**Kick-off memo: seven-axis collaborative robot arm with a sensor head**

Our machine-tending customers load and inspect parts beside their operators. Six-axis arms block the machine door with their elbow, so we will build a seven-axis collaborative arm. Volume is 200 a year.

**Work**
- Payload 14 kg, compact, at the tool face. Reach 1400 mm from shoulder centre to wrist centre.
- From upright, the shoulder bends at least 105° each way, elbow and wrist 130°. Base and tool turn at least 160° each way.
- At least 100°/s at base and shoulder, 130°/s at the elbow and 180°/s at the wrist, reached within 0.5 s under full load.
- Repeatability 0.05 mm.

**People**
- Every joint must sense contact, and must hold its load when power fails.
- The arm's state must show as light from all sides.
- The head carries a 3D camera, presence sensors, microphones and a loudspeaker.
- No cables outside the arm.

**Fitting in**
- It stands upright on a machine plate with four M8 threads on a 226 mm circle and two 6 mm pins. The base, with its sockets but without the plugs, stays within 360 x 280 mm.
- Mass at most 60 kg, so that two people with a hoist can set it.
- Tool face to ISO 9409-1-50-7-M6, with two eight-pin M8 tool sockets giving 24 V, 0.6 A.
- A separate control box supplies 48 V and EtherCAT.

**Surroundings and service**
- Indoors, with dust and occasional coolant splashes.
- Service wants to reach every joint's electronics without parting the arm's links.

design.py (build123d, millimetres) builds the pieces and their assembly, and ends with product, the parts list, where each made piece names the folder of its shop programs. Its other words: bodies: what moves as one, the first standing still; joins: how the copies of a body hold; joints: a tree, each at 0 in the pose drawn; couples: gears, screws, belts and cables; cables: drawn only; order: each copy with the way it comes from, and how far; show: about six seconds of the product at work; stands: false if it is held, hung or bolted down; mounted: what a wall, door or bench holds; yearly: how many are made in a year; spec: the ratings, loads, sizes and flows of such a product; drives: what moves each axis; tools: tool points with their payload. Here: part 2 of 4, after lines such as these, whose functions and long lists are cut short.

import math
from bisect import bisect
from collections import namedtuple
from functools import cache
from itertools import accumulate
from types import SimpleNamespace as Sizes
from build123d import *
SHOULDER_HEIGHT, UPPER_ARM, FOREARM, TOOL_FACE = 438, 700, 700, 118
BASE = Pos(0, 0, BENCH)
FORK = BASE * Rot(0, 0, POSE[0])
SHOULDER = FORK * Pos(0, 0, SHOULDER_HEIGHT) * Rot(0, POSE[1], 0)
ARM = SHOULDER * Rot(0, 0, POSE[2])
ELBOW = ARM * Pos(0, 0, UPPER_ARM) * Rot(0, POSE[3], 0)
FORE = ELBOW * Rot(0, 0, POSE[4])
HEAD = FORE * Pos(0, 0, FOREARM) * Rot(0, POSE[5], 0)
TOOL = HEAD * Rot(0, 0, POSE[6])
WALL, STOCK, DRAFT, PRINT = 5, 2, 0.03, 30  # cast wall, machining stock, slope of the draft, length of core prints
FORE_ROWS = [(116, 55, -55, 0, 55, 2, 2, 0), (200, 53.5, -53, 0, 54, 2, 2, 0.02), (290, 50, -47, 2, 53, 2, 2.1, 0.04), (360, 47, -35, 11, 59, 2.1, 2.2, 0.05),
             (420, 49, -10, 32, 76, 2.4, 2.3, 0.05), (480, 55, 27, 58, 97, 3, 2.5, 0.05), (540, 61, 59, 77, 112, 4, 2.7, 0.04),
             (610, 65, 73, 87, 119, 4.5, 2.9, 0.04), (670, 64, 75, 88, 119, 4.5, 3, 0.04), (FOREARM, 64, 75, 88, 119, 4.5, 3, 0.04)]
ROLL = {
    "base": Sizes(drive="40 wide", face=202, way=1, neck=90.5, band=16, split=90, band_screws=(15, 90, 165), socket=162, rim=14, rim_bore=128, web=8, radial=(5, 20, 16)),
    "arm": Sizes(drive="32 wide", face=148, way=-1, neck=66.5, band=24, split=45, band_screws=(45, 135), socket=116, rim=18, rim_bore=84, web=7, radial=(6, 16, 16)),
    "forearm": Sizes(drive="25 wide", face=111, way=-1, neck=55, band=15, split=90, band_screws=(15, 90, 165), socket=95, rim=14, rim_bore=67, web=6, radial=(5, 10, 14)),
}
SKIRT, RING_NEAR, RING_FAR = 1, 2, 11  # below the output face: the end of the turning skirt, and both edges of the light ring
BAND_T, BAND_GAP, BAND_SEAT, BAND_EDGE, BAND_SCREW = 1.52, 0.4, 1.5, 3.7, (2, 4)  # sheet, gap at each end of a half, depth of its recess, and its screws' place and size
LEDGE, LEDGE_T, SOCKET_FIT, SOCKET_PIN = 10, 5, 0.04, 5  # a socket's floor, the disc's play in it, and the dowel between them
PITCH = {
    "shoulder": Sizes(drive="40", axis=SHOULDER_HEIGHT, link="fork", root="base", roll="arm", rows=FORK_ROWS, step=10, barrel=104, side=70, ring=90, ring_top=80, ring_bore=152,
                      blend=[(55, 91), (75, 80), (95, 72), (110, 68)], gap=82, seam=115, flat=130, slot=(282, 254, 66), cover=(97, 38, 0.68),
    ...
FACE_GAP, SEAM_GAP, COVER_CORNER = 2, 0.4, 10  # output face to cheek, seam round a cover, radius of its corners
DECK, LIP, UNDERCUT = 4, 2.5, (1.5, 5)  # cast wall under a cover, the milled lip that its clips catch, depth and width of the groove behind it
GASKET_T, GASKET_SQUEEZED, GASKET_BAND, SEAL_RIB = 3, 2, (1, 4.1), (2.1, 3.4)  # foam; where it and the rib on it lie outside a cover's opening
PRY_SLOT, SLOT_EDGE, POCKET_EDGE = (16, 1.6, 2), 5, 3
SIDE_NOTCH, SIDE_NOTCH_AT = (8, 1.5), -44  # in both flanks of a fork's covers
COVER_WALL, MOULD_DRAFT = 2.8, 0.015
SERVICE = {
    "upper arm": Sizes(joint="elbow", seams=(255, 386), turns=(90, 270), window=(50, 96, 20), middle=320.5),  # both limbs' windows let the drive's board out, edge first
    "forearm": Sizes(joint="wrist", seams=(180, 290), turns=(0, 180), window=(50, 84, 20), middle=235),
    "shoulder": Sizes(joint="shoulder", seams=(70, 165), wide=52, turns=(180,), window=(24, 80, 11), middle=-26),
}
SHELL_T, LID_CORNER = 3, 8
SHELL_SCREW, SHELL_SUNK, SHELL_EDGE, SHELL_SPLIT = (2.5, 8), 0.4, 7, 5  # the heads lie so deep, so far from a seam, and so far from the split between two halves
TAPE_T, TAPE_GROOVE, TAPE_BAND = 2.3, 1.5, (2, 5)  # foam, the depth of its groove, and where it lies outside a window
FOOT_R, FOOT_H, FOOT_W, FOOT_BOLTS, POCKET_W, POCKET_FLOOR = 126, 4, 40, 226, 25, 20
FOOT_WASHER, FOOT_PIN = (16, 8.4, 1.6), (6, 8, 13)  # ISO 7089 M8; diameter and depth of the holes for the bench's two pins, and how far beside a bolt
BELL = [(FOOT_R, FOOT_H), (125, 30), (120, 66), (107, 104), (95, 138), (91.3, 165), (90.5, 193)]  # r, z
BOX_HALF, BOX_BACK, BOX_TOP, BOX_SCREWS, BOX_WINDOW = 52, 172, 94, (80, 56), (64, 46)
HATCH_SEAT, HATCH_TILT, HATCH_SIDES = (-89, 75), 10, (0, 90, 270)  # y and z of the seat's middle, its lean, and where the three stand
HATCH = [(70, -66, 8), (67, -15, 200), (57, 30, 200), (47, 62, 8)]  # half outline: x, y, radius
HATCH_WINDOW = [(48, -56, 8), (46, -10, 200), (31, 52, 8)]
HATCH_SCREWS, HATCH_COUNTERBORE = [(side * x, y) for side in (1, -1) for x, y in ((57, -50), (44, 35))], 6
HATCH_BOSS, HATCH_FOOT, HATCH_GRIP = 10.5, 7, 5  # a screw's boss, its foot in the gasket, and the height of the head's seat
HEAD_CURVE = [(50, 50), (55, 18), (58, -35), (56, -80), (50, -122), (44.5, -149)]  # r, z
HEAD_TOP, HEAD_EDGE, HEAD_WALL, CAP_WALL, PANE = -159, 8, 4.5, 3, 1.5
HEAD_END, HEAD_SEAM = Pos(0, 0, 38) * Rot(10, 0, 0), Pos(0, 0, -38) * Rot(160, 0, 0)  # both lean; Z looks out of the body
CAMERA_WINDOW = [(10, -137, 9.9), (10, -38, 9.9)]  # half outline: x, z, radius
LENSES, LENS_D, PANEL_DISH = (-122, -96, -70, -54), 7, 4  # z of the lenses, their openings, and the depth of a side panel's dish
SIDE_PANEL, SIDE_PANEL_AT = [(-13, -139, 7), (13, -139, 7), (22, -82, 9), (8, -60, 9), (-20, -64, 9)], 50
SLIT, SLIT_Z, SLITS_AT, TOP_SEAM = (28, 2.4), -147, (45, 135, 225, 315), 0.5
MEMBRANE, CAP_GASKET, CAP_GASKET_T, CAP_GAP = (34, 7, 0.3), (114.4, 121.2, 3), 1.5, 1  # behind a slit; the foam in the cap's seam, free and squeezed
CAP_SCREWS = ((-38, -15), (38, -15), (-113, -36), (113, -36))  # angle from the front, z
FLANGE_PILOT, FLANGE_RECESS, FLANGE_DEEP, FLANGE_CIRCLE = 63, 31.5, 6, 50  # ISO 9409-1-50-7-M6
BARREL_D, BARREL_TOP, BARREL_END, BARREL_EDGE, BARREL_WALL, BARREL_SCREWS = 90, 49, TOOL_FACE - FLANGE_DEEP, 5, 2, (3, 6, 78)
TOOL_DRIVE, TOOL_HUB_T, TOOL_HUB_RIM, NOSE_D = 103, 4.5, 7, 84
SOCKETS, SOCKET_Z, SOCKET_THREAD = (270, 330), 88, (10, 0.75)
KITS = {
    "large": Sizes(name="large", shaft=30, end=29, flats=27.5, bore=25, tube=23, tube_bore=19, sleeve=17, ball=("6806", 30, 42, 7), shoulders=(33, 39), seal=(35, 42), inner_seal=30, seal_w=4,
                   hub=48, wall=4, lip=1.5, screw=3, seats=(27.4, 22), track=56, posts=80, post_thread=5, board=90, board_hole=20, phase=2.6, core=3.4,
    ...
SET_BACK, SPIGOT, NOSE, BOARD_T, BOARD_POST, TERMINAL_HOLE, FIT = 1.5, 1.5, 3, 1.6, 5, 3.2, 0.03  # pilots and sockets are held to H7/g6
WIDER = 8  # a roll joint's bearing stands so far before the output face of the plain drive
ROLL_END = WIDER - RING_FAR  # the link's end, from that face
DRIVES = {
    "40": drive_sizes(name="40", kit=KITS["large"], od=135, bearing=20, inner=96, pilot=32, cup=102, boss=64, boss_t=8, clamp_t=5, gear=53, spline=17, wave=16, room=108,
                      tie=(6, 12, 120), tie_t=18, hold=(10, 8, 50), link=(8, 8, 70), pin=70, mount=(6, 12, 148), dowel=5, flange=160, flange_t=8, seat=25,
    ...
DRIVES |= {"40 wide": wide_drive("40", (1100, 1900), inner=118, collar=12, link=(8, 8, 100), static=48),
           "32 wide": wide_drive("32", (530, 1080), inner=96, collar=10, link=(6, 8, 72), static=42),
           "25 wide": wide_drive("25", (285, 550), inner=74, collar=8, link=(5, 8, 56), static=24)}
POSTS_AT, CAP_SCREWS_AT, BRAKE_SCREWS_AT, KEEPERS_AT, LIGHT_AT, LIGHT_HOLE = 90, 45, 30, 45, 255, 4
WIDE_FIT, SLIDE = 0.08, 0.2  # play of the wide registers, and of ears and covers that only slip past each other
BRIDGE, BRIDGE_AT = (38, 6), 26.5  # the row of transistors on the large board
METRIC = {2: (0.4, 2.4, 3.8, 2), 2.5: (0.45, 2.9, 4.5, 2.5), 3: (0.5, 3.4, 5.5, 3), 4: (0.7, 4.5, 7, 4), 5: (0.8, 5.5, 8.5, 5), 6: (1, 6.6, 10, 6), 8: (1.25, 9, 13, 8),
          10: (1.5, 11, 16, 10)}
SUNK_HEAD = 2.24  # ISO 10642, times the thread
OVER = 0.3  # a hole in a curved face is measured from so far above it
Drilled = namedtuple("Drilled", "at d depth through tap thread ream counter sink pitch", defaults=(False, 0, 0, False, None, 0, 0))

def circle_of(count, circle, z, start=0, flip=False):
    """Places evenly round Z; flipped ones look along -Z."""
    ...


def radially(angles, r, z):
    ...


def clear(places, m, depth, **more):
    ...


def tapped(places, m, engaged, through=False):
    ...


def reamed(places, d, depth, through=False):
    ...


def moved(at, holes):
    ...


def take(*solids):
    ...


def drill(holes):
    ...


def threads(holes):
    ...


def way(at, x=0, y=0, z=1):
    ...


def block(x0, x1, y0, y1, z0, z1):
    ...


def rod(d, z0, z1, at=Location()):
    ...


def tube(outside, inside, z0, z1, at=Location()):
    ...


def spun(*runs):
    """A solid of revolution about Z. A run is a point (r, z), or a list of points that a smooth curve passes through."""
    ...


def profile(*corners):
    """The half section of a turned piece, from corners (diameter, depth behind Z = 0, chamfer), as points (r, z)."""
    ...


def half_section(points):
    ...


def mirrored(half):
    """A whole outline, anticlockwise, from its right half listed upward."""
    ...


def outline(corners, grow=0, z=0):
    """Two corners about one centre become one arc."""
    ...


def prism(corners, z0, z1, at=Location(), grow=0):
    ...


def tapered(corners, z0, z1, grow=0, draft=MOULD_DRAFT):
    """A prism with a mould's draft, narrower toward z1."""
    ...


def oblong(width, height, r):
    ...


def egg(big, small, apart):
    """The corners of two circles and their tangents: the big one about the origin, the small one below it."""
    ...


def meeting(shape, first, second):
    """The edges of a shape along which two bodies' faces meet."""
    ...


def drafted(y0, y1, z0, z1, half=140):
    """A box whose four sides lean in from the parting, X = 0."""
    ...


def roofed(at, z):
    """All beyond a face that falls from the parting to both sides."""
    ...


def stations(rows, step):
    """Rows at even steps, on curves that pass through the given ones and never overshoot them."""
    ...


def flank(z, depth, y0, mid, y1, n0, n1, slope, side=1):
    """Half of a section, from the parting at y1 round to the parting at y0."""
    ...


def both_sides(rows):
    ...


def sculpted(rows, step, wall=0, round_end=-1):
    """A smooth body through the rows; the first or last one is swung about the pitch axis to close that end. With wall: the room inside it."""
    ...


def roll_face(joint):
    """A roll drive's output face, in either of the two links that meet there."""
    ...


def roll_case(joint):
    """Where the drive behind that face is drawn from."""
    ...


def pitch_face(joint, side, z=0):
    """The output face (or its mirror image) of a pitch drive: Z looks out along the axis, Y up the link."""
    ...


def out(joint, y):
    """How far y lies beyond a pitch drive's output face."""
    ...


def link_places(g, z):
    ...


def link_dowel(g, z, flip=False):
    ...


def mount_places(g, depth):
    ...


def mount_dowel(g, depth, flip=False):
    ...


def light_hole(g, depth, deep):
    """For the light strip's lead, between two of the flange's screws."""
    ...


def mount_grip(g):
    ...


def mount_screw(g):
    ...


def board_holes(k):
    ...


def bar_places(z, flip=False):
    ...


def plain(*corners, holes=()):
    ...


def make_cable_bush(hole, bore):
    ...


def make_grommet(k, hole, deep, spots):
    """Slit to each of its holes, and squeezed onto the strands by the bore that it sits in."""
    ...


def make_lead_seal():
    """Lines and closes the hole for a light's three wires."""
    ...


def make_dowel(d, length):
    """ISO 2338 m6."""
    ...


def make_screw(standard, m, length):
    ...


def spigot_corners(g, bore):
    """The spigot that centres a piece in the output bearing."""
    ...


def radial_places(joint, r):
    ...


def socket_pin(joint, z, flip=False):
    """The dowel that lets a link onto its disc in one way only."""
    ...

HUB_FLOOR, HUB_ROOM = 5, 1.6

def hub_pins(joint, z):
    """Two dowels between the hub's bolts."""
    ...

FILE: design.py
def light_ring_profile(joint):
    if joint in ROLL:
        d, bore = 2 * ROLL[joint].neck, DRIVES[ROLL[joint].drive].flange + 1
        return profile((bore, RING_NEAR), (d, RING_NEAR, 0.4), (d, RING_FAR, 0.4), (bore, RING_FAR, 0.3))
    j = PITCH[joint]
    base = -out(joint, j.side)
    if joint == "wrist":
        bore = DRIVES[j.drive].flange + 1
        return profile((bore, 0.5), (2 * j.ring - 1, 0.5, 1), (2 * j.ring - 1, base, 0.3), (bore, base, 0.3))
    return profile((j.ring_bore, 0.5), (2 * j.ring_top, 0.5), (2 * j.ring, base - 1.5), (2 * j.ring, base), (j.ring_bore, base, 0.3))


RING_SEAT = 2  # under a light ring's screw heads


def ring_places(joint, above):
    j = PITCH[joint]
    return circle_of(4, j.ring + (DRIVES[j.drive].flange + 1) / 2, out(joint, j.side) + above, 15 if joint == "shoulder" else 75)


def light_ring_holes(joint):
    if joint not in ("shoulder", "elbow"):
        return []
    high = -out(joint, PITCH[joint].side) - 0.5
    return clear(ring_places(joint, high), 2, high, counter=(4.2, high - RING_SEAT))


def make_light_ring(joint):
    with BuildPart() as ring:
        revolve(half_section(light_ring_profile(joint)), Axis.Z)
        if light_ring_holes(joint):
            drill(light_ring_holes(joint))
    return ring.part


def band_places(joint, above):
    """The screws of one half, so far outside the band's recess."""
    j = ROLL[joint]
    return radially(j.band_screws, j.neck - BAND_SEAT + above, j.band - SKIRT - BAND_EDGE)


def band_halves(joint):
    return [roll_face(joint) * Rot(0, 0, ROLL[joint].split + turn) for turn in (0, 180)]


def band_holes(joint):
    return clear(band_places(joint, BAND_T + OVER), BAND_SCREW[0], BAND_T + 2 * OVER, sink=SUNK_HEAD * BAND_SCREW[0] + 2 * OVER)


def make_band(joint):
    """Half of the band that hides the skirt's screws."""
    j = ROLL[joint]
    short = math.degrees(BAND_GAP / j.neck)
    with BuildPart() as band:
        with BuildSketch(Plane.XZ.rotated((0, 0, short))):
            with Locations((j.neck - BAND_SEAT, -SKIRT)):
                Rectangle(BAND_T, j.band - 0.2, align=Align.MIN)
        revolve(axis=Axis.Z, revolution_arc=180 - 2 * short)
        drill(band_holes(joint))
    return band.part


# ================================================================ what is machined in the links
# A machined end: its place, its turned steps (diameter, floor, mouth; each is a bore but for the face) and its holes.


def seat_bores(g, end):
    """The recess for a drive's flange below the link's end, and the bore for its register."""
    return [(g.flange + 1, -g.seat, end), (g.register, -g.seat - seat_depth(g) - 1, -g.seat)]


def seat_depth(g):
    return 2 * g.mount[0] + 6


def seat_holes(g, dowel=True):
    holes = tapped(mount_places(g, g.seat), g.mount[0], mount_screw(g) - mount_grip(g)) + light_hole(g, g.seat, seat_depth(g) + 1)
    return holes + (reamed(mount_dowel(g, g.seat), g.dowel + FIT, 5) if dowel else [])


def bore_out(at, bores, lead=0.5):
    """Each bore with a lead-in at its mouth."""
    take(*(spun((0, floor), (d / 2, floor), (d / 2, mouth - lead), (d / 2 + lead, mouth), (0, mouth)).moved(at) for d, floor, mouth in bores))


def face_off(at, z, d):
    take(rod(d, z, z + 40, at))


def seat_core(g, end, at):
    """The core's print through a drive's seat."""
    inner, outer, step = g.register / 2 - STOCK, (g.flange + 1) / 2 - STOCK, STOCK - g.seat
    floor, far = -g.seat - seat_depth(g) - 8, end + PRINT + 10
    return spun((0, floor), (inner, floor), (inner, step), (outer, step), (outer, far), (0, far)).moved(at)


def socket_frame(joint):
    """Looks out of the skirt's socket."""
    return roll_face(joint) * Rot(180, 0, 0)


def socket_bores(joint):
    return [(ROLL[joint].socket, -ROLL[joint].rim, SKIRT)]


def socket_core(joint, depth):
    j = ROLL[joint]
    inner, outer, step, far = j.socket / 2 - LEDGE, j.socket / 2 - STOCK, STOCK - j.rim, PRINT + 10
    return spun((0, -depth), (inner, -depth), (inner, step), (outer, step), (outer, far), (0, far)).moved(socket_frame(joint))


def sunk_screw(joint):
    """Radius at which the heads of the radial screws lie."""
    return ROLL[joint].neck - 2


def skirt_holes(joint):
    """For the radial screws, the band's screws and the disc's dowel."""
    j, (small, length) = ROLL[joint], BAND_SCREW
    r, m = j.neck - BAND_SEAT + OVER, j.radial[0]
    holes = clear(radial_places(joint, r), m, r - j.socket / 2 + 0.5, sink=SUNK_HEAD * m + 2 * (r - sunk_screw(joint))) + reamed(socket_pin(joint, 0, flip=True), SOCKET_PIN + FIT, LEDGE_T, True)
    return moved(roll_face(joint), holes) + [h for half in band_halves(joint) for h in moved(half, tapped(band_places(joint, OVER), small, length - BAND_T + OVER))]


def cut_skirt(joint):
    j, at = ROLL[joint], socket_frame(joint)
    face_off(at, SKIRT, 2 * j.neck + 20)
    take(tube(2 * j.neck + 10, 2 * (j.neck - BAND_SEAT), SKIRT - j.band, SKIRT + 1, at))
    bore_out(at, socket_bores(joint))
    drill(skirt_holes(joint))


def cut_seat(g, at, end, reach, dowel=True):
    face_off(at, end, reach)
    bore_out(at, seat_bores(g, end))
    drill(moved(at, seat_holes(g, dowel)))


# ================================================================ service covers of the shoulder, upper arm and forearm
# Each lies in a cast recess, with a foam tape round the window under it.


def skin(link, wall=0):
    """The link's outside, or what lies so far under it."""
    joint = SERVICE[link].joint
    return housing_body(joint, wall) if link == "shoulder" else limb_body(joint, wall)


def lid_frame():
    return Rot(0, -sum(SERVICE["shoulder"].seams) / 2, 0)


def service_zone(link, grow=0):
    """All between a cover's seams; it widens outward, for the draft of link and cover."""
    s = SERVICE[link]
    low, high = s.seams
    if link != "shoulder":
        rim = lambda x: Wire.make_polygon([(x, up * y, z + up * (grow + DRAFT * abs(x) + MOULD_DRAFT * abs(y))) for z, up in ((low, -1), (high, 1)) for y in (-120, 0, 120)])
        return Solid.make_loft([rim(-140), rim(0), rim(140)], ruled=True)
    half, barrel = math.radians(high - low) / 2, PITCH[link].barrel
    rims = [outline(oblong(2 * (z * math.tan(half) + grow / math.cos(half)), s.wide + 2 * (grow + DRAFT * (z - barrel)), LID_CORNER), 0, z) for z in (barrel / 2, barrel + 10)]
    return Solid.make_loft(rims, ruled=True).moved(lid_frame())


def window_frame(link, turn):
    """Z looks out through the window, Y along the link."""
    return Rot(0, 0, turn) * Pos(0, 0, SERVICE[link].middle) * Rot(90, 90, 0)


def recessed(link, outside, room):
    """A link's outside with the recess, its room with the wall moved in, and the core's prints through the windows."""
    s = SERVICE[link]
    near, far = (70, 125) if link == "shoulder" else (30, 90)
    prints = [tapered(oblong(*s.window), near, far + 3, draft=DRAFT).moved(at).cut(roofed(at, far)) for at in (window_frame(link, turn) for turn in s.turns)]
    return outside.cut(service_zone(link).cut(skin(link, SHELL_T))), room.cut(service_zone(link, WALL).cut(skin(link, WALL + SHELL_T))), prints


@cache
def shell_places(link, turn):
    """Where a cover's screws enter its face."""
    s = SERVICE[link]
    low, high = s.seams
    if link == "shoulder":
        _, depth, width, *_ = housing_rows(link)[0]
        y, end = s.wide / 2 - SHELL_EDGE, math.degrees(SHELL_EDGE / depth)
        return [Rot(0, -angle, 0) * Pos(0, side * y, depth * math.sqrt(1 - (y / width) ** 2)) for angle in (low + end, high - end) for side in (1, -1)]
    rows, places = {round(row[0]): row for row in stations(limb_rows(s.joint), 1)}, []
    for z in (low + SHELL_EDGE, high - SHELL_EDGE):
        for side in (1, -1):
            edge = flank(*rows[z], side)
            off = SHELL_SPLIT / edge.length
            for t in {0: (off, 1 - off) * (side > 0), 180: (off, 1 - off) * (side < 0), 90: (0.5 - off,), 270: (0.5 + off,)}[turn]:
                places.append(Plane(edge @ t, z_dir=Vector(0, 0, side).cross(edge % t)).location)
        if turn in (90, 270):
            places += radially([turn], rows[z][4], z)
    return places


def shell_holes(link, turn):
    m = SHELL_SCREW[0]
    return clear([at * Pos(0, 0, OVER) for at in shell_places(link, turn)], m, SHELL_T + OVER + 0.5, sink=SUNK_HEAD * m + 2 * (OVER + SHELL_SUNK))


def recess_holes(link):
    return tapped([at * Pos(0, 0, OVER - SHELL_T) for turn in SERVICE[link].turns for at in shell_places(link, turn)], SHELL_SCREW[0], WALL + 1.5, True)


def under_tape(link, turn, lift):
    """The band round a window, as far out as the recess' floor lifted by so much."""
    at, window = window_frame(link, turn), oblong(*SERVICE[link].window)
    band = prism(window, 20, 130, at, TAPE_BAND[1]).cut(prism(window, 10, 140, at, TAPE_BAND[0]))
    return band & skin(link, SHELL_T).moved(Pos(Vector(way(at)) * lift))


def make_shell(link, turn):
    with BuildPart() as shell:
        add(service_zone(link, -SEAM_GAP) & block(-150, 150, -150, 150, SEAM_GAP / 2, 150).moved(window_frame(link, turn)) & skin(link))
        take(skin(link, SHELL_T))
        take(under_tape(link, turn, TAPE_GROOVE))
        drill(shell_holes(link, turn))
    return shell.part


def make_tape(link, turn):
    """Drawn at its free thickness, into the link that squeezes it."""
    return under_tape(link, turn, TAPE_GROOVE).cut(skin(link, SHELL_T).moved(Pos(Vector(way(window_frame(link, turn))) * (TAPE_GROOVE - TAPE_T))))


# ================================================================ shoulder fork, upper arm and forearm


def fork_slot(joint, more=0):
    """The room between two cheeks: a U whose floor falls from the parting to both mouths."""
    j = PITCH[joint]
    (ridge, mouth, rise), top, wires = j.slot, j.axis + 130, []
    for k in range(7):
        x = k * j.ring / 5
        floor, half = ridge - (ridge - mouth) * (0.25 * k / 5 + 0.75 * (k / 5) ** 2) - more * math.hypot(1, (ridge - mouth) / j.ring), j.gap - 0.8 + DRAFT * x + more
        bow = [Vector(x, half * math.cos(math.pi * i / 12), floor + (rise + more) * (1 - math.sin(math.pi * i / 12))) for i in range(13)]
        corners = [bow[-1], Vector(x, -half, top), Vector(x, half, top), bow[0]]
        wires.append(Wire([Edge.make_spline(bow, [Vector(0, 0, -1), Vector(0, 0, 1)]), *(Edge.make_line(a, b) for a, b in zip(corners, corners[1:]))]))
    one = Solid.make_loft(wires)
    return one.fuse(one.mirror(Plane.YZ), glue=True)


def slotted(joint):
    """A forked link's outside, with the slot's edges rounded."""
    body, slot = limb_body(joint), fork_slot(joint)
    half = (body.cut(slot) & block(-200, 200, 0, 200, 0, 900)).solid()
    half = half.fillet(SLOT_EDGE, [e for e in meeting(half, body, slot) if abs((e @ 0.5).X) > 30])
    return half.fuse(half.mirror(Plane.XZ), glue=True)


def sides(joint):
    """The drive's side first."""
    return (1,) if joint == "wrist" else (-1, 1)


def cheek(joint, side):
    return pitch_face(joint, side, PITCH[joint].axis)


def cover_outline(joint, reach=100):
    """The lower edge and corners of a cover; elsewhere it runs out of the cheek."""
    drop, half, rise = PITCH[joint].cover
    return mirrored([(half, -drop, COVER_CORNER), (reach, rise * (reach - half) - drop, COVER_CORNER), (reach, reach, COVER_CORNER)])


def limb_rows(joint):
    return FORE_ROWS if joint == "wrist" else both_sides(PITCH[joint].rows)


@cache
def limb_body(joint, wall=0):
    return sculpted(limb_rows(joint), PITCH[joint].step, wall)


@cache
def limb_mould(joint):
    """The outside of the link that carries this pitch joint, as it is cast, and its core."""
    j = PITCH[joint]
    root, g = ROLL[j.root], DRIVES[ROLL[j.root].drive]
    if j.root == "base":
        end, solid, mouth = root.face - SKIRT, root.face + root.rim + LEDGE_T, socket_core(j.root, root.rim + 12)
    else:
        end, solid, mouth = root.face + RING_FAR, root.face + WIDER + g.seat + seat_depth(g), seat_core(g, ROLL_END, roll_case(j.root))
    start, far, prints = end - STOCK - DRAFT * root.neck, j.axis + 200, []
    outside, room = limb_body(joint), limb_body(joint, WALL) & block(-150, 150, WALL - j.flat, j.flat - WALL, solid, far)
    if joint != "wrist":
        outside, room = slotted(joint), room.cut(fork_slot(joint, WALL))
    outside = outside & drafted(-j.flat - 3.5, j.flat + 3.5, start, far)
    if j.link in SERVICE:
        outside, room, prints = recessed(j.link, outside, room)
    seam, web = out(joint, j.seam), FACE_GAP + j.web
    for side in sides(joint):
        at = cheek(joint, side)
        room = room.cut(spun((0, -1), (web_pad(joint) + 6, -1), (web_pad(joint), web + STOCK), (0, web + STOCK)).moved(at))
        room = room.cut(prism(cover_outline(joint), seam - DECK, seam + 60, at, grow=WALL))
        prints.append(prism(egg(*j.opening), seam - DECK - 2, seam + 64, at, grow=-STOCK))
    core = room.fuse(mouth, *prints) & drafted(-j.flat - PRINT, j.flat + PRINT, start - PRINT, far)
    return outside.solid(), core.solid()


def web_pad(joint):
    return PITCH[joint].hub / 2 + 2


def cheek_bores(joint, side):
    j = PITCH[joint]
    return [(j.nose if side == sides(joint)[0] else j.support[2] + 0.03, -1, FACE_GAP + j.web)]


def cheek_holes(joint, side):
    j = PITCH[joint]
    if side != sides(joint)[0]:
        return []
    return tapped(circle_of(*j.bolts[1:], FACE_GAP + j.web), j.bolts[0], j.web + 1, True) + reamed(hub_pins(joint, FACE_GAP + j.web), j.pins[0] + FIT, j.pins[1] - j.hub_t + 0.5)


def cut_window(corners, at, deep):
    """An opening for a clipped cover, with the groove behind its lip."""
    take(prism(corners, -deep, 1, at), prism(corners, -LIP - UNDERCUT[1], -LIP, at, grow=UNDERCUT[0]))


def cut_cheek(joint, side):
    j, at = PITCH[joint], cheek(joint, side)
    face_off(at, out(joint, j.flat), 400)
    take(prism(cover_outline(joint), out(joint, j.seam), 100, at))
    take(rod(j.hub + HUB_ROOM, FACE_GAP + j.web, FACE_GAP + j.web + STOCK + 1, at))
    cut_window(egg(*j.opening), at * Pos(0, 0, out(joint, j.seam)), DECK + STOCK)
    bore_out(at, cheek_bores(joint, side))
    if cheek_holes(joint, side):
        drill(moved(at, cheek_holes(joint, side)))


def casting(outside, core):
    add(outside)
    take(core)


def make_shoulder_fork():
    with BuildPart() as fork:
        casting(*limb_mould("shoulder"))
        cut_skirt("base")
        for side in sides("shoulder"):
            cut_cheek("shoulder", side)
    return fork.part


def make_limb(joint):
    root = PITCH[joint].root
    with BuildPart() as limb:
        casting(*limb_mould(joint))
        cut_seat(DRIVES[ROLL[root].drive], roll_case(root), ROLL_END, 2 * ROLL[root].neck + 20)
        for side in sides(joint):
            cut_cheek(joint, side)
        drill(recess_holes(PITCH[joint].link))
    return limb.part


def make_upper_arm():
    return make_limb("elbow")


def make_forearm():
    return make_limb("wrist")


CLIP_T, CLIP_BARB, CLIP_BACK = 1.3, 0.7, 0.35  # the barb stands out past the opening's edge, the neck lies back from it
CLIP_LEAD_IN, CLIP_RETURN = 20, 50  # the barb's ramps, in degrees from the way in
COVER_CLIP_W, CLIP_AT = 10, 40  # width, and how far round an opening's ends a cover's clips stand
CLIP_CREST = -LIP - CLIP_BARB / math.tan(math.radians(CLIP_RETURN))


def clip(width, high, bow):
    """The lip lies in its notch; the ramp behind the lip lets go when the cover is prised. bow: the radius of the lip."""
    back, reach = -CLIP_BACK - CLIP_T, CLIP_BARB + CLIP_BACK
    root, tip = CLIP_CREST + reach / math.tan(math.radians(CLIP_RETURN)), CLIP_CREST - reach / math.tan(math.radians(CLIP_LEAD_IN))
    lean = MOULD_DRAFT * (high - tip)
    side = half_section([(back, tip), (-CLIP_BACK, tip), (CLIP_BARB, CLIP_CREST), (-CLIP_BACK, root), (-CLIP_BACK, -0.02), (CLIP_BARB, 0), (CLIP_BARB + lean, high), (back - lean, high)])
    strip = Solid.revolve(side.moved(Pos(-bow, 0) * Rot(0, 0, -20) * Pos(bow, 0)), 40, Axis((-bow, 0, 0), (0, 0, 1)))
    return strip & tapered(oblong(10, width, 0), high, tip)


def cover_clips(joint):
    """Two on each flank of the opening."""
    j = PITCH[joint]
    (big, small, apart), seam = j.opening, out(joint, j.seam)
    return [clip(COVER_CLIP_W, j.flat - j.seam, r).moved(Pos(0, y, seam) * Rot(0, 0, angle) * Pos(r, 0, 0))
            for y, r, right in ((0, big, CLIP_AT), (-apart, small, -CLIP_AT)) for angle in (right, 180 - right)]


def cover_room(joint):
    """What is hollow in a cover: all but its clips and the rib that presses the gasket, and the notches in its flanks."""
    j = PITCH[joint]
    edge, seam, high = egg(*j.opening), out(joint, j.seam), out(joint, j.flat)
    low = seam + GASKET_SQUEEZED
    rib = tapered(edge, high, low, SEAL_RIB[1] + MOULD_DRAFT * (high - low)).cut(tapered(edge, low, high, SEAL_RIB[0]))
    room = cover_solid(joint, COVER_WALL).cut(rib, *cover_clips(joint))
    if joint == "wrist":
        return room
    notches = tapered(oblong(200, SIDE_NOTCH[0], 0), seam, seam + SIDE_NOTCH[1]).moved(Pos(0, SIDE_NOTCH_AT))
    return room.fuse(notches.cut(prism(edge, 0, high, grow=SEAL_RIB[1] + 1)) & cover_solid(joint))


def pry_slot(edge, top):
    wide, high, deep = PRY_SLOT
    return tapered(oblong(wide, 2 * high, 0), top + 20, top - deep, grow=0.3).moved(Pos(0, edge))


@cache
def cover_solid(joint, wall=0):
    """Cut from its link's own outside. With wall: the room inside it."""
    j, at = PITCH[joint], cheek(joint, sides(joint)[0])
    solid = limb_body(joint, wall).moved(at.inverse()) & tapered(cover_outline(joint), out(joint, j.seam), out(joint, j.flat) - wall, -SEAM_GAP - wall)
    if wall:
        return solid
    edge = solid.vertices().sort_by(Axis.Y)[0].Y
    return solid.cut(pry_slot(edge, (solid & block(-1, 1, edge, edge + 1, 0, 99)).bounding_box().max.Z))


def make_cheek_cover(joint):
    """Four clips catch behind the lip of the opening."""
    with BuildPart() as cover:
        add(cover_solid(joint))
        take(cover_room(joint))
        add([c & block(-99, 99, -150, 99, 0, out(joint, PITCH[joint].seam)) for c in cover_clips(joint)])
    return cover.part


def make_cover_gasket(joint):
    edge = egg(*PITCH[joint].opening)
    with BuildPart() as gasket:
        add(prism(edge, 0, GASKET_T, grow=GASKET_BAND[1]))
        take(prism(edge, 0, GASKET_T, grow=GASKET_BAND[0]))
    return gasket.part


# ================================================================ shoulder and elbow housing


def housing_rows(joint):
    """Elliptic sections that follow barrel and neck, and pass through the light ring's circle at both sides."""
    j = PITCH[joint]
    neck = ROLL[j.roll]
    skirt, face, rows = neck.face + SKIRT - neck.band, j.ring + 1, []
    ball = [(z, math.sqrt(j.barrel ** 2 - z * z)) for z in (0, 0.1 * j.barrel, 0.2 * j.barrel, 0.3 * j.barrel)]
    for z, depth in stations([*ball, *j.blend, (skirt, neck.neck), (neck.face + 10, neck.neck)], 7):
        rest = max(1 - (z - face) / (skirt - face), 0)
        width = (j.side - 1) / math.sqrt(1 - (face ** 2 - z * z) / depth ** 2) if z < face else neck.neck + (j.side - 1.5 - neck.neck) * rest ** 2
        rows.append((z, depth, width, 2, 0))
    return both_sides(rows)


@cache
def housing_body(joint, wall=0):
    return sculpted(housing_rows(joint), 7, wall, round_end=0)


@cache
def housing_mould(joint):
    j = PITCH[joint]
    g, neck = DRIVES[j.drive], ROLL[j.roll]
    half, top = j.side + STOCK + DRAFT * j.ring, neck.face + SKIRT + STOCK + DRAFT * neck.neck
    between, floor, prints = j.gap - FACE_GAP - g.seat - seat_depth(g), neck.face - neck.rim - LEDGE_T, []
    outside = housing_body(joint) & drafted(-half, half, -150, top)
    room = housing_body(joint, WALL) & block(-150, 150, -between, between, -150, floor)
    if joint in SERVICE:
        outside, room, prints = recessed(joint, outside, room)
    prints += [seat_core(g, out(joint, j.side), pitch_face(joint, side)) for side in sides(joint)]
    core = room.fuse(*prints, socket_core(j.roll, neck.face - g.flange / 2 - 5)) & drafted(-half - PRINT, half + PRINT, -150, top + PRINT)
    return outside.solid(), core.solid()


RING_SCREW = 6


def ring_holes(joint):
    return tapped(ring_places(joint, 0), 2, RING_SCREW - RING_SEAT)


def make_housing(joint):
    j = PITCH[joint]
    with BuildPart() as housing:
        casting(*housing_mould(joint))
        cut_skirt(j.roll)
        for side in sides(joint):
            cut_seat(DRIVES[j.drive], pitch_face(joint, side), out(joint, j.side), 2 * j.ring + 6, dowel=side < 0)
            drill(moved(pitch_face(joint, side), ring_holes(joint)))
        if joint in SERVICE:
            drill(recess_holes(joint))
    return housing.part


def make_shoulder_housing():
    return make_housing("shoulder")


def make_elbow_housing():
    return make_housing("elbow")


# ================================================================ base

BASE_WALL, FLOOR_BORE, FRAME_T, PLATE_T = 6, 196, 7, 3.04
FOOT_AT = (45, 135, 225, 315)
BOX_FACE = Pos(0, BOX_BACK, 48) * Rot(90, 180, 0)
FLOOR_SCREWS = [(0, -118), *((x * side, y) for side in (1, -1) for x, y in ((118, 0), (48, 103), (40, 160)))]
CONNECTORS, LOCK_NUT_T = ((14, 20, 1.5), (-17, 12, 1)), 4  # x, thread, pitch

def hatch_frame(turn):
    return Rot(0, 0, turn) * Pos(0, *HATCH_SEAT) * Rot(90 - HATCH_TILT, 0, 0)


def bell(less=0):
    curve = [(r - less * (1.06 if 60 < z < 150 else 1), z) for r, z in BELL]
    return spun((0, FOOT_H), curve, (0, BELL[-1][1]))


def bolt_pocket(more=0):
    """Open outward and upward, with draft."""
    wires = [outline(mirrored([(w / 2, FOOT_BOLTS / 2 - w / 2, w / 2 - 0.2), (w / 2 + 1, 150, 0)]), 0, z)
             for w, z in ((POCKET_W + 2 * more, POCKET_FLOOR + STOCK - (FOOT_H + 17) * bool(more)), (POCKET_W + 2 * more + 6, 150))]
    return Solid.make_loft(wires, ruled=True)


def rear_box(less=0):
    back = BOX_BACK + STOCK if not less else BOX_BACK - 8
    wires = [outline(mirrored([(BOX_HALF - less - lean, 60, 0), (BOX_HALF - less - lean, back + 2.5 - lean, 5)]), 0, z) for z, lean in ((FOOT_H, 0), (BOX_TOP - less, 2.5))]
    return Solid.make_loft(wires, ruled=True)


@cache
def base_mould():
    g = DRIVES[ROLL["base"].drive]
    with BuildPart() as outside:
        add(body := bell())
        take(*(pockets := [bolt_pocket().moved(Rot(0, 0, a)) for a in FOOT_AT]))
        fillet([e for pocket in pockets for e in meeting(outside, body, pocket)], POCKET_EDGE)
        box = rear_box()
        add(box.fillet(4, box.edges().group_by(Axis.Z)[-1].filter_by(lambda e: e.center().Y > 61)))
        foot = [outline(mirrored([(FOOT_W / 2, 100, 3), (FOOT_W / 2, 123.5, 3)]), grow, z) for grow, z in ((-0.3, -STOCK), (0, FOOT_H))]
        add([Solid.make_loft(foot, ruled=True).moved(Rot(0, 0, a)) for a in FOOT_AT])
    seat = ROLL["base"].face - WIDER - g.seat
    top = seat - seat_depth(g)
    with BuildPart() as core:
        add(bell(BASE_WALL) & block(-150, 150, -150, 150, FOOT_H + 9, top))
        take(*(bolt_pocket(WALL).moved(Rot(0, 0, a)) for a in FOOT_AT))
        for turn in HATCH_SIDES:
            take(prism(mirrored(HATCH), -FRAME_T, 60, hatch_frame(turn), grow=4).cut(prism(mirrored(HATCH_WINDOW), -20, 70, hatch_frame(turn), grow=-STOCK)))
        add(rear_box(BASE_WALL) & block(-99, 99, 0, 200, FOOT_H + 9, 150))
        add(spun((0, -PRINT), (FLOOR_BORE / 2 - 3, -PRINT), (FLOOR_BORE / 2 - 1, FOOT_H), (FLOOR_BORE / 2 - 5, FOOT_H + 10), (0, FOOT_H + 10)))
        inner, outer, step = g.register / 2 - STOCK, (g.flange + 1) / 2 - STOCK, seat + STOCK
        add(spun((0, top - 1), (inner, top - 1), (inner, step), (outer, step), (outer, BELL[-1][1]), (outer - 2, BELL[-1][1] + PRINT), (0, BELL[-1][1] + PRINT)))
    return outside.solid(), core.solid()


def foot_places(z):
    return circle_of(4, FOOT_BOLTS, z, FOOT_AT[0])


def foot_holes():
    under, (pin, deep, beside) = [at * Rot(180, 0, 0) for at in foot_places(0)], FOOT_PIN
    return clear(under, 8, POCKET_FLOOR + STOCK) + reamed([at * Pos(0, beside) for at in under[::2]], pin, deep)


def spot_faces():
    return [Drilled(at, FOOT_WASHER[0] + 2, STOCK + FOOT_WASHER[2], True) for at in foot_places(POCKET_FLOOR + STOCK)]


def floor_places(z):
    return [Pos(x, y, z) * Rot(180, 0, 0) for x, y in FLOOR_SCREWS]


def floor_holes():
    return tapped(floor_places(FOOT_H), 3, 5)


def hatch_places(z):
    return [Pos(x, y, z) for x, y in HATCH_SCREWS]


def hatch_holes():
    return tapped(hatch_places(0), 3, FRAME_T + 0.5, True)


def box_places(z):
    return [Pos(x * BOX_SCREWS[0] / 2, y * BOX_SCREWS[1] / 2, z) for x in (1, -1) for y in (1, -1)]


def box_holes():
    return tapped(box_places(0), 4, 8.5, True)


def make_base():
    with BuildPart() as base:
        casting(*base_mould())
        take(rod(300, -10, 0))
        cut_seat(DRIVES[ROLL["base"].drive], roll_case("base"), ROLL_END, 220)
        for at in map(hatch_frame, HATCH_SIDES):
            take(prism(mirrored(HATCH), 0, 50, at), prism(mirrored(HATCH_WINDOW), -FRAME_T - 1, 1, at))
            drill(moved(at, hatch_holes()))
        take(prism(oblong(150, 110, 1), 0, 10, BOX_FACE), prism(oblong(*BOX_WINDOW, 8), -9, 1, BOX_FACE))
        drill(foot_holes() + spot_faces() + floor_holes() + moved(BOX_FACE, box_holes()))
    return base.part


@cache
def hatch_solid(wall=0):
    """Cut from the base's own outside. With wall: the room inside it."""
    solid = bell(wall).moved(hatch_frame(0).inverse()) & tapered(mirrored(HATCH), GASKET_SQUEEZED, 30, -SEAM_GAP - wall)
    if wall:
        return solid
    edge = HATCH[0][1] + SEAM_GAP
    return solid.cut(pry_slot(edge, (solid & block(-1, 1, edge, edge + 1, 0, 99)).bounding_box().max.Z))


def hatch_room():
    """What is hollow in a hatch: all but the bosses of its screws."""
    boss = spun((0, 0), (HATCH_BOSS / 2, 0), (HATCH_BOSS / 2 + 20 * MOULD_DRAFT, 20), (0, 20))
    return hatch_solid(COVER_WALL).cut(*(boss.moved(at) for at in hatch_places(0)))


def hatch_bores():
    hole, head = METRIC[3][1] / 2, HATCH_COUNTERBORE / 2
    bore = spun((0, 0), (hole, 0), (hole, HATCH_GRIP), (head, HATCH_GRIP), (head + 15 * MOULD_DRAFT, HATCH_GRIP + 15), (0, HATCH_GRIP + 15))
    return [bore.moved(at) for at in hatch_places(0)]


def make_base_hatch():
    """Each boss stands on the base through the gasket, and so sets its squeeze."""
    with BuildPart() as hatch:
        add(hatch_solid())
        take(hatch_room())
        add([rod(HATCH_FOOT, 0, GASKET_SQUEEZED, at) for at in hatch_places(0)])
        take(*hatch_bores())
    return hatch.part


def make_hatch_gasket():
    with BuildPart() as gasket:
        add(prism(mirrored(HATCH), 0, GASKET_T, grow=-SEAM_GAP))
        take(prism(mirrored(HATCH_WINDOW), 0, GASKET_T, grow=GASKET_BAND[0]), *(rod(HATCH_FOOT + 2 * SLIDE, 0, GASKET_T, at) for at in hatch_places(0)))
    return gasket.part


def floor_screw_places():
    """Into the base, and into the cooling bar."""
    under = FOOT_H - PLATE_T
    return floor_places(under), [Pos(0, -BRIDGE_AT) * at for at in bar_places(under, flip=True)]


def floor_plate_holes():
    return clear(sum(floor_screw_places(), []), 3, PLATE_T, sink=SUNK_HEAD * 3)


def floor_plate_outline():
    with BuildSketch(mode=Mode.PRIVATE) as plan:
        Circle(FOOT_R - 0.5)
        with Locations((0, BOX_BACK / 2)):
            RectangleRounded(2 * BOX_HALF - 1, BOX_BACK, 4)
        with PolarLocations(FOOT_R, 4, FOOT_AT[0]):
            RectangleRounded(2 * (FOOT_R - 99), FOOT_W + 2, 3, mode=Mode.SUBTRACT)
    return plan.face()


def make_floor_plate():
    plan = floor_plate_outline()
    with BuildPart() as plate:
        extrude(plan.moved(Pos(0, 0, FOOT_H - PLATE_T)), PLATE_T, dir=(0, 0, 1))
        drill(floor_plate_holes())
    return plate.part


CONNECTOR_PLATE = oblong(BOX_SCREWS[0] + 13, BOX_SCREWS[1] + 13, 5)


def connector_holes():
    return [Drilled(Pos(x, 0, PLATE_T), m - pitch, PLATE_T, True, m, PLATE_T, pitch=pitch) for x, m, pitch in CONNECTORS]


def make_connector_plate():
    with BuildPart() as plate:
        add(prism(CONNECTOR_PLATE, 0, PLATE_T))
        drill(clear(box_places(PLATE_T), 4, PLATE_T) + connector_holes())
    return plate.part


def make_panel_socket(m, collar, high, inside):
    """Screwed in from outside, up to its collar."""
    return plain((0, inside), (m, inside, 0.5), (m, 0), (collar, 0), (collar, -0.3 * high), (m + 1, -0.3 * high), (m + 1, -high, 0.3), (0.7 * m, -high), (0.7 * m, -0.2 * high), (0, -0.2 * high))


def make_lock_nut(m):
    with BuildPart() as nut:
        with BuildSketch():
            RegularPolygon(m / 2 + 2, 6, major_radius=False)
            Circle(m / 2, mode=Mode.SUBTRACT)
        extrude(amount=-LOCK_NUT_T)
    return nut.part


# ================================================================ head and tool

TOOL_TURN = Rot(0, 0, 60)  # the last drive's leads pass beside the wrist's drive
TOOL_SEAT = Pos(0, 0, TOOL_DRIVE) * TOOL_TURN
NOSE_HOLE_AT, NOSE_HOLE_Z, NOSE_MILLED = 235, BARREL_TOP - 2, BARREL_TOP - 0.5  # the nose is milled round where the barrel turns on it
LUG_X, LUG_Y, LUG_D, LUG_SCREW = 46, -3, 12, 10  # the carrier's two screws


def head_shape(less=0):
    """The head's outside, or what lies so far under it."""
    curve = [(r - less, z) for r, z in HEAD_CURVE]
    (r, z), top = curve[-1], HEAD_TOP + less
    edge = HEAD_EDGE - less
    corner = [(r - edge * (1 - math.cos(a)) - 1.6 * math.sin(a), z - edge * math.sin(a)) for a in (math.pi * k / 10 for k in range(5))]
    return spun((0, curve[0][1]), curve, [*corner, (r - edge - 2, z - edge)], [(r - edge - 2, z - edge), (r / 2, top + 0.8), (0, top)])


def beyond(at, z=0):
    return block(-150, 150, -150, 150, z, 300).moved(at)


def lug_places(z=0):
    return [HEAD_SEAM * Pos(side * LUG_X, LUG_Y, z) for side in (1, -1)]


@cache
def head_mould():
    j, g, tool = PITCH["wrist"], DRIVES["25"], DRIVES["20"]
    wrist, end, nose = pitch_face("wrist", 1), out("wrist", j.side), TOOL_DRIVE - tool.seat + STOCK + 1.5
    with BuildPart() as outside:
        add(head_shape())
        take(roofed(HEAD_END, 0), roofed(HEAD_SEAM, STOCK + 2))
        r = NOSE_D / 2
        add(spun((0, 20), (r, 20), (r, NOSE_MILLED), (r + 1.5, NOSE_MILLED + 1), (r + 1.5, nose + 2), (0, nose + 2)).cut(roofed(Location(), nose)))
        add(rod(g.register + 2 * HEAD_WALL, -45, -23, wrist).cut(roofed(HEAD_END, 0)))  # the neck round the wrist drive's register, flat under the tool's light ring
        add(spun((0, -27), (j.ring - 8, -27), (j.ring, -23), (j.ring, end + 6), (0, end + 6)).moved(wrist).cut(roofed(wrist, end + STOCK + 1.5)))
    with BuildPart() as core:
        add(head_shape(HEAD_WALL))
        take(beyond(HEAD_END, -WALL - 1), roofed(HEAD_SEAM, PRINT), block(-99, 99, j.gap - FACE_GAP - g.seat - seat_depth(g), 99, -j.ring - 1, 99))
        take(*(prism(oblong(2 * LUG_D, LUG_D, 5), -12, STOCK + 1, at * Pos(side * LUG_D / 2, 0, 0)) for at, side in zip(lug_places(), (1, -1))))
        add(seat_core(g, end, wrist).cut(roofed(wrist, end + PRINT)))
        add(rod(tool.register - 2 * STOCK, 20, nose + PRINT + 2).cut(roofed(Location(), nose + PRINT)))
    return outside.solid(), core.solid()


def head_radius(z):
    return min(stations([(z, r) for r, z in reversed(HEAD_CURVE)], 1), key=lambda row: abs(row[0] - z))[1]


def cap_screw_places(under=0):
    return [radially([a - 90], round(head_radius(z), 1) - under, z)[0] for a, z in CAP_SCREWS]


def cap_screw_holes():
    return clear(cap_screw_places(-0.3), 3, HEAD_WALL + 1, sink=SUNK_HEAD * 3 + 1)


def nose_hole():
    """For the lead of the light round the nose."""
    return moved(TOOL_TURN, [Drilled(at, 2, (NOSE_D - DRIVES["20"].register) / 2 + 0.5, True) for at in radially([NOSE_HOLE_AT], NOSE_D / 2, NOSE_HOLE_Z)])


def nose_bores():
    tool = DRIVES["20"]
    return [(tool.register, 25 - TOOL_DRIVE, -tool.seat)]


def lug_holes():
    return tapped(lug_places(), 4, LUG_SCREW - PLATE_T)


def head_wrist_bores():
    """The register runs on past the gear, which lies in the head's wall."""
    g = DRIVES["25"]
    recess, register = seat_bores(g, out("wrist", PITCH["wrist"].side))
    return [recess, (register[0], -g.gear_end - g.tie_t - 1.5, register[2])]


def make_head_body():
    j, g, tool, wrist = PITCH["wrist"], DRIVES["25"], DRIVES["20"], pitch_face("wrist", 1)
    with BuildPart() as head:
        casting(*head_mould())
        take(beyond(HEAD_SEAM))
        face_off(wrist, out("wrist", j.side), 2 * j.ring + 6)
        bore_out(wrist, head_wrist_bores())
        face_off(TOOL_SEAT, -tool.seat, NOSE_D + 4)
        take(tube(NOSE_D + 8, NOSE_D, NOSE_MILLED, TOOL_DRIVE))
        bore_out(TOOL_SEAT, nose_bores())
        drill(moved(wrist, seat_holes(g)) + moved(TOOL_SEAT, seat_holes(tool)) + lug_holes() + cap_screw_holes() + nose_hole())
    return head.part


def pane_prism(which, grow=0):
    """The camera's window (0), or the side panel on the left (-1) or right (1), seen along the head's radius."""
    corners = mirrored(CAMERA_WINDOW) if not which else SIDE_PANEL if which > 0 else [(-x, z, r) for x, z, r in reversed(SIDE_PANEL)]
    return prism(corners, 25, 70, Rot(0, 0, which * SIDE_PANEL_AT) * Rot(90, 0, 0), grow)


INSERT = (4.6, 4)  # hole and length of the brass inserts for M3


def cap_insert_places():
    return cap_screw_places(HEAD_WALL + SLIDE + 0.4)


def make_insert():
    d, length = INSERT
    return plain((3, 0), (d + 0.08, 0), (d + 0.08, length, 0.3), (3, length))


def behind_slit(width, high, r):
    return prism(oblong(width, high, r), 30, 60, Pos(0, 0, SLIT_Z) * Rot(90, 0, 0))


def make_membrane():
    wide, high, thick = MEMBRANE
    return (behind_slit(wide, high, 2) & head_shape(CAP_WALL)).cut(head_shape(CAP_WALL + thick))


def cap_gasket_outline():
    wide, long, _ = CAP_GASKET
    return oblong(wide, long, wide / 2 - 0.2)


def make_cap_gasket():
    with BuildPart() as gasket:
        add(prism(cap_gasket_outline(), 0, CAP_GASKET_T))
        take(prism(cap_gasket_outline(), 0, CAP_GASKET_T, grow=-CAP_GASKET[2]))
    return gasket.part


def make_head_cap():
    with BuildPart() as cap:
        add(head_shape().cut(head_shape(CAP_WALL)))
        for which in (-1, 0, 1):
            take(pane_prism(which, SLIDE).cut(head_shape(PANE)), pane_prism(which, -2))
        add(beyond(HEAD_SEAM, CAP_GAP), mode=Mode.INTERSECT)
        for angle, z in CAP_SCREWS:
            tab = block(-6, 6, -70, -30, z - 22, z + 6).moved(Rot(0, 0, angle))
            add((head_shape(HEAD_WALL + SLIDE) & tab).fuse(head_shape(CAP_WALL - 0.5) & tab & beyond(HEAD_SEAM, CAP_GASKET_T + 0.5)).cut(head_shape(HEAD_WALL + 5)))
        take(tube(120, 2 * (round(head_radius(SLIT_Z), 1) - TOP_SEAM), SLIT_Z - TOP_SEAM / 2, SLIT_Z + TOP_SEAM / 2))
        take(*(behind_slit(*SLIT, 1.1).moved(Rot(0, 0, a)) for a in SLITS_AT))
        take(*(rod(INSERT[0], -8, 1, at) for at in cap_insert_places()))
    return cap.part


def make_pane(which):
    with BuildPart() as pane:
        add(head_shape(0.3) & pane_prism(which))
        if which:
            take(head_shape(PANE).cut(pane_prism(which, -2.5)), head_shape(PANEL_DISH + PANE), pane_prism(which, -4).cut(head_shape(PANEL_DISH)))
        else:
            take(head_shape(PANE), *(rod(LENS_D + SLIDE, -5, 5, at) for at in lens_places()))
    return pane.part


def lens_places():
    return [Pos(0, 0.5 - round(head_radius(z), 1), z) * Rot(90, 0, 0) for z in LENSES]


def make_tool_light_ring():
    with BuildPart() as ring:
        revolve(half_section([(BARREL_D / 2 - 1, 25), (BARREL_D / 2 + 3, 25), (BARREL_D / 2 + 0.5, BARREL_TOP - 1.5), (BARREL_D / 2 - 1, BARREL_TOP - 1.5)]), Axis.Z)
        add(roofed(HEAD_END, 0), mode=Mode.INTERSECT)
    return ring.part


# The carrier stands across the head and leads its heat to the casting: camera in front, the head's computer and the A7 board behind.
# It is drawn flat side down, with Y toward the head's top. Its half outline runs from the cut between the feet to the flange for the voice module.
CARRIER_Y, CARRIER_TOP, CARRIER_BEND, FOOT_BEND = -14, -146, PLATE_T, 110
CARRIER = Pos(0, CARRIER_Y, 0) * Rot(-90, 0, 0)
CARRIER_EDGE, CARRIER_FOOT, CARRIER_LID = [(51, 44), (41, 56), (35, 122), (26, 136)], (30, 51, 15.5), (26, 36)  # a foot's sides and length; the flange's half width and length
FOOT_START = round(-HEAD_SEAM.position.Z + CARRIER_Y * math.tan(math.radians(FOOT_BEND - 90)) + (CARRIER_BEND + PLATE_T) * math.tan(math.radians(FOOT_BEND / 2)), 2)
LID_START, FOOT_RELIEF = -CARRIER_TOP - CARRIER_BEND - PLATE_T, 1
CAMERA, CAMERA_Z, CAMERA_SCREWS = (24, 20, 90), -88, 36
BOARD_Z, COMPUTER_STAND, BOARD_STAND, SPREADER = -88, 6, 20, (24, 4)
COMPUTER = Pos(0, CARRIER_Y + PLATE_T + COMPUTER_STAND, BOARD_Z) * Rot(-90, 0, 180)
TOOL_BOARD = COMPUTER * Pos(0, 0, BOARD_T + BOARD_STAND)
SENSOR_LEADS, VOICE_LEAD, LEAD_HOLE = ((0, 30), (25, -8), (-25, -8)), (10, 3), 8
VOICE, PEOPLE, PEOPLE_AT = (56, 6), (14, 12, 44), (27, -96)


def camera_places():
    return [CARRIER * Pos(0, s * CAMERA_SCREWS / 2 - CAMERA_Z, PLATE_T) for s in (1, -1)]


def carrier_posts():
    return [COMPUTER * h.at * Pos(0, 0, -BOARD_T - COMPUTER_STAND) for h in board_holes(KITS["small"])]


def carrier_threads():
    return tapped(carrier_posts(), KITS["small"].screw, PLATE_T, True)


def carrier_holes():
    """In the plate, in the feet and in the flange."""
    leads = [Drilled(COMPUTER * Pos(x, y, -COMPUTER_STAND), LEAD_HOLE, PLATE_T, True) for x, y in SENSOR_LEADS]
    return leads + clear(camera_places(), 3, PLATE_T), clear(lug_places(PLATE_T), 4, PLATE_T), [Drilled(Pos(*VOICE_LEAD, CARRIER_TOP + PLATE_T), LEAD_HOLE, PLATE_T, True)]


def carrier_flanges():
    """Each bend: the place where it starts, its angle, and the sides and length of each flange."""
    (near, far, long), (half, deep) = CARRIER_FOOT, CARRIER_LID
    return (Pos(0, FOOT_START) * Rot(0, 0, 180), FOOT_BEND, ((near, far, long), (-far, -near, long))), (Pos(0, LID_START), 90, ((-half, half, deep),))


def bent(angle):
    """From the start of a bend to its end."""
    centre = PLATE_T + CARRIER_BEND
    return Pos(0, 0, centre) * Rot(angle, 0, 0) * Pos(0, 0, -centre)


def carrier_plate():
    near, far, _ = CARRIER_FOOT
    half = [(near, FOOT_START + FOOT_RELIEF), (near, FOOT_START), (far, FOOT_START), *CARRIER_EDGE, (CARRIER_LID[0], LID_START)]
    return mirrored([(x, y, 0) for x, y in half])


def make_sensor_carrier():
    with BuildPart() as carrier:
        add(prism(carrier_plate(), 0, PLATE_T, CARRIER))
        for start, angle, flanges in carrier_flanges():
            for x0, x1, long in flanges:
                edge = half_section([(x0, 0), (x1, 0), (x1, PLATE_T), (x0, PLATE_T)])
                add(Solid.revolve(edge, angle, Axis((0, 0, PLATE_T + CARRIER_BEND), (1, 0, 0))).moved(CARRIER * start))
                add(block(x0, x1, 0, long, 0, PLATE_T).moved(CARRIER * start * bent(angle)))
        drill(sum(carrier_holes(), carrier_threads()))
    return carrier.part


def camera_holes():
    return tapped([at * Pos(0, 0, -PLATE_T) for at in camera_places()], 3, 5)


def make_camera():
    wide, deep, long = CAMERA
    at = Pos(0, CARRIER_Y, CAMERA_Z) * Rot(90, 0, 0)
    with BuildPart() as camera:
        add(prism(oblong(wide, long, 10), 0, deep, at))
        add([rod(LENS_D + 2, deep, math.floor(head_radius(z)) + CARRIER_Y - CAP_WALL - 2, at * Pos(0, z - CAMERA_Z, 0)) for z in LENSES])
        drill(camera_holes())
    return camera.part


def make_people_sensor():
    wide, deep, long = PEOPLE
    with BuildPart() as sensor:
        Box(wide, deep, long, align=(Align.CENTER, Align.MAX, Align.CENTER))
        chamfer(sensor.edges().filter_by(Axis.Z).group_by(Axis.Y)[0], 5)
    return sensor.part


def make_head_computer():
    """With a heat spreader under it."""
    k, (wide, thick) = KITS["small"], SPREADER
    with BuildPart() as computer:
        add(rod(k.board - 2, 0, BOARD_T))
        add([prism(oblong(30, 30, 2), BOARD_T, BOARD_T + 8), prism(oblong(wide, wide, 0), -thick, 0)])
        drill(board_holes(k))
    return computer.part


def barrel_profile():
    floor, bore = TOOL_DRIVE + TOOL_HUB_T, BARREL_D - 2 * BARREL_WALL
    return profile((0, -BARREL_END), (FLANGE_RECESS, -BARREL_END), (FLANGE_RECESS, -TOOL_FACE, 0.5), (FLANGE_PILOT - 0.02, -TOOL_FACE, 0.5), (FLANGE_PILOT - 0.02, -BARREL_END),
                   (BARREL_D, -BARREL_END), (BARREL_D, -BARREL_TOP, 0.4), (bore, -BARREL_TOP, 0.4), (bore, -floor), (0, -floor))


def socket_places(r):
    return radially(SOCKETS, r, SOCKET_Z)


def make_tool_socket():
    """An M8 x 1 thread round the contacts takes the plug's coupling screw; the wires leave at the side of its back."""
    m = SOCKET_THREAD[0]
    return plain((0, 8.5), (7, 8.5), (7, 5), (m, 5, 0.5), (m, 0), (m + 2, 0), (m + 2, -3, 0.4), (8, -3), (8, 3), (5.3, 3), (5.3, -2), (0, -2))


def flange_places(z):
    """The pin hole first: a roller in its far end clocks the barrel on the hub."""
    return circle_of(8, FLANGE_CIRCLE, z, 90)


def barrel_holes():
    deep, face = TOOL_FACE - TOOL_DRIVE - TOOL_HUB_T, flange_places(TOOL_FACE)
    (m, count, circle), (thread, pitch) = BARREL_SCREWS, SOCKET_THREAD
    return (reamed(face[:1], 6, deep, True) + tapped(face[1:], 6, deep, True)
            + clear(circle_of(count, circle, BARREL_END), m, BARREL_END - TOOL_DRIVE - TOOL_HUB_T, counter=(6, 3))
            + [Drilled(at, 9.3, 3.5, True, thread, 3.5, pitch=pitch) for at in socket_places(BARREL_D / 2)])


def make_tool_barrel():
    with BuildPart() as barrel:
        revolve(half_section(barrel_profile()), Axis.Z)
        fillet(barrel.edges().filter_by(GeomType.CIRCLE).filter_by(lambda e: abs(e.radius - BARREL_D / 2) + abs(e.center().Z - BARREL_END) < 0.01), BARREL_EDGE)
        drill(barrel_holes())
    return barrel.part


def tool_hub_profile():
    g, d = DRIVES["20"], BARREL_D - 2 * BARREL_WALL - WIDE_FIT
    return profile(*spigot_corners(g, g.kit.tube_bore), (g.od + 1.5, 0), (g.od + 1.5, TOOL_HUB_RIM, 0.3), (d, TOOL_HUB_RIM, 0.3), (d, -TOOL_HUB_T, 0.8), (g.kit.tube_bore, -TOOL_HUB_T, 0.5))


def tool_hub_holes():
    g, (m, count, circle) = DRIVES["20"], BARREL_SCREWS
    return (clear(link_places(g, TOOL_HUB_T), g.link[0], TOOL_HUB_T, sink=SUNK_HEAD * g.link[0]) + reamed(link_dowel(g, TOOL_HUB_T), g.dowel + FIT, TOOL_HUB_T, True)
            + reamed(flange_places(TOOL_HUB_T)[:1], 6 + FIT, TOOL_HUB_T, True) + tapped(circle_of(count, circle, TOOL_HUB_T), m, 6.5))


LEAD_SLOT, LEAD_SLOT_DEEP, NOTCH = 3.5, 2, (35, 11, 2.5)  # for the tool's wires; floor, width and corners of the notches that the sockets pass


def hub_notch():
    floor, wide, r = NOTCH
    return [(BARREL_D / 2 + 4, -wide / 2, r), (BARREL_D / 2 + 4, wide / 2, r), (floor, wide / 2, r), (floor, -wide / 2, r)]


def make_tool_hub():
    """Joins the barrel to the last drive."""
    with BuildPart() as hub:
        revolve(half_section(tool_hub_profile()), Axis.Z)
        drill(tool_hub_holes())
        for at in (Rot(0, 0, a) for a in SOCKETS):
            take(block(0, NOTCH[0], -LEAD_SLOT / 2, LEAD_SLOT / 2, TOOL_HUB_T - LEAD_SLOT_DEEP, TOOL_HUB_T).moved(at), prism(hub_notch(), -TOOL_HUB_RIM, TOOL_HUB_T, at))
    return hub.part


# ================================================================ the pieces, where they sit, and the order in which they go in

WHITE, SHELL, LIGHT, BRIGHT = "#dde3e6 paint", "#dde3e6 plastic", "#2f7bff plastic", "aluminium"
# The castings are treated to T6 before they are milled; their programs have no such step
CAST, BAR, HARD_BAR, SHEET, STEEL = "aluminium A356", "aluminium 6061-T6", "aluminium 7075-T6", "aluminium 5052-H32", "alloy steel 42CrMo4"
LINKS = {"base": BASE, "fork": FORK, "shoulder": SHOULDER, "upper arm": ARM, "elbow": ELBOW, "forearm": FORE, "head": HEAD, "tool": TOOL}
PIECES, SHAPES, PLACES, BODIES = {}, {}, {}, {name: [] for name in LINKS}
JOINS, JOINTS, COUPLES, DRIVEN, MODULES, COUPLERS = [], [], [], [], [], {}
UP, DOWN = (0, 0, 1), (0, 0, -1)


def made(name, shape, material, finish, holes=()):
    SHAPES[name] = shape
    PIECES[name] = {"folder": name.lower().replace(" ", "_"), "material": material, "finish": finish} | ({"threads": threads(holes)} if threads(holes) else {})
    return name


def bought(name, shape, what, finish, holes=(), **more):
    SHAPES[name] = shape
    PIECES[name] = {"bought": what, "finish": finish, **({"threads": threads(holes)} if threads(holes) else {}), **more}
    return name


def fit(name, body, *places):
    """Sets copies of a piece on a body, and gives their names."""
    before = len(PLACES.setdefault(name, []))
    PLACES[name] += places
    names = [f"{name}-{before + i + 1}" for i in range(len(places))]
    BODIES.setdefault(body, []).extend(names)
    return names


def copies(name):
    shape = SHAPES[name]()
    return [at * shape for at in PLACES[name]]


def put(names, at=None, side=UP, travel=30):
    return [{"put": names} | ({"from": way(at, *side), "travel": travel} if at is not None else {})]


def group(name, steps, at, side, travel):
    return [{"group": name, "steps": steps}, *put(["@" + name], at, side, travel)]


def join(first, second, how):
    JOINS.extend([a, second[0], how] for a in first)


def screws(body, at, places, m, length, standard="ISO4762", kind="Screw", finish="blackened steel", room=2):
    """Fits screws, and gives the steps that drive them: one for all that point the same way."""
    kind = "Countersunk screw" if standard == "ISO10642" else kind
    name = bought(f"{kind} M{m}x{length}", lambda: make_screw(standard, m, length), f"{standard} M{m}x{length}", finish if standard == "ISO4762" else "steel")
    steps = {}
    for copy, place in zip(fit(name, body, *(at * p for p in places)), places):
        steps.setdefault(tuple(round(v, 3) + 0 for v in way(at * place)), put([], at * place, UP, length + room)[0])["put"].append(copy)
    return list(steps.values())


def dowels(body, places, d, into, length=10):
    """Bonded in one piece with retaining compound, and a close slip fit in the other."""
    pins = fit(bought(f"Dowel {d}x{length}", lambda: make_dowel(d, length), f"ISO2338 {d}x{length}", "steel"), body, *places)
    join(pins, into, "glue")
    return pins


def cable_bush(body, at, hole, bore, into):
    bush = fit(bought(f"Cable bush {hole}", lambda: make_cable_bush(hole, bore), f"nylon cable bush for a hole of {hole}", "white plastic", material="PA6"), body, at)
    join(bush, into, "glue")
    return put(bush, at, UP, 30)


def lead_seal(g, body, at, into):
    place = at * light_hole(g, g.seat - mount_grip(g), 0)[0].at
    seal = fit(bought("Lead seal", make_lead_seal, f"silicone wire seal for a hole of {LIGHT_HOLE}", "red rubber", material="silicone"), body, place)
    join(seal, into, "press")
    return put(seal, at, UP, 40)


def grommet(k, body, at, hole, deep, spots, into):
    """Holds the trunk before its terminals, so that the joint's twist and swing end here."""
    name = bought(f"Grommet {hole}", lambda: make_grommet(k, hole, deep, spots), f"slit grommet for {len(spots)} leads in a hole of {hole}", "black rubber", material="rubber NBR")
    piece = fit(name, body, at)
    join(piece, into, "press")
    return put(piece, at, UP, 10)
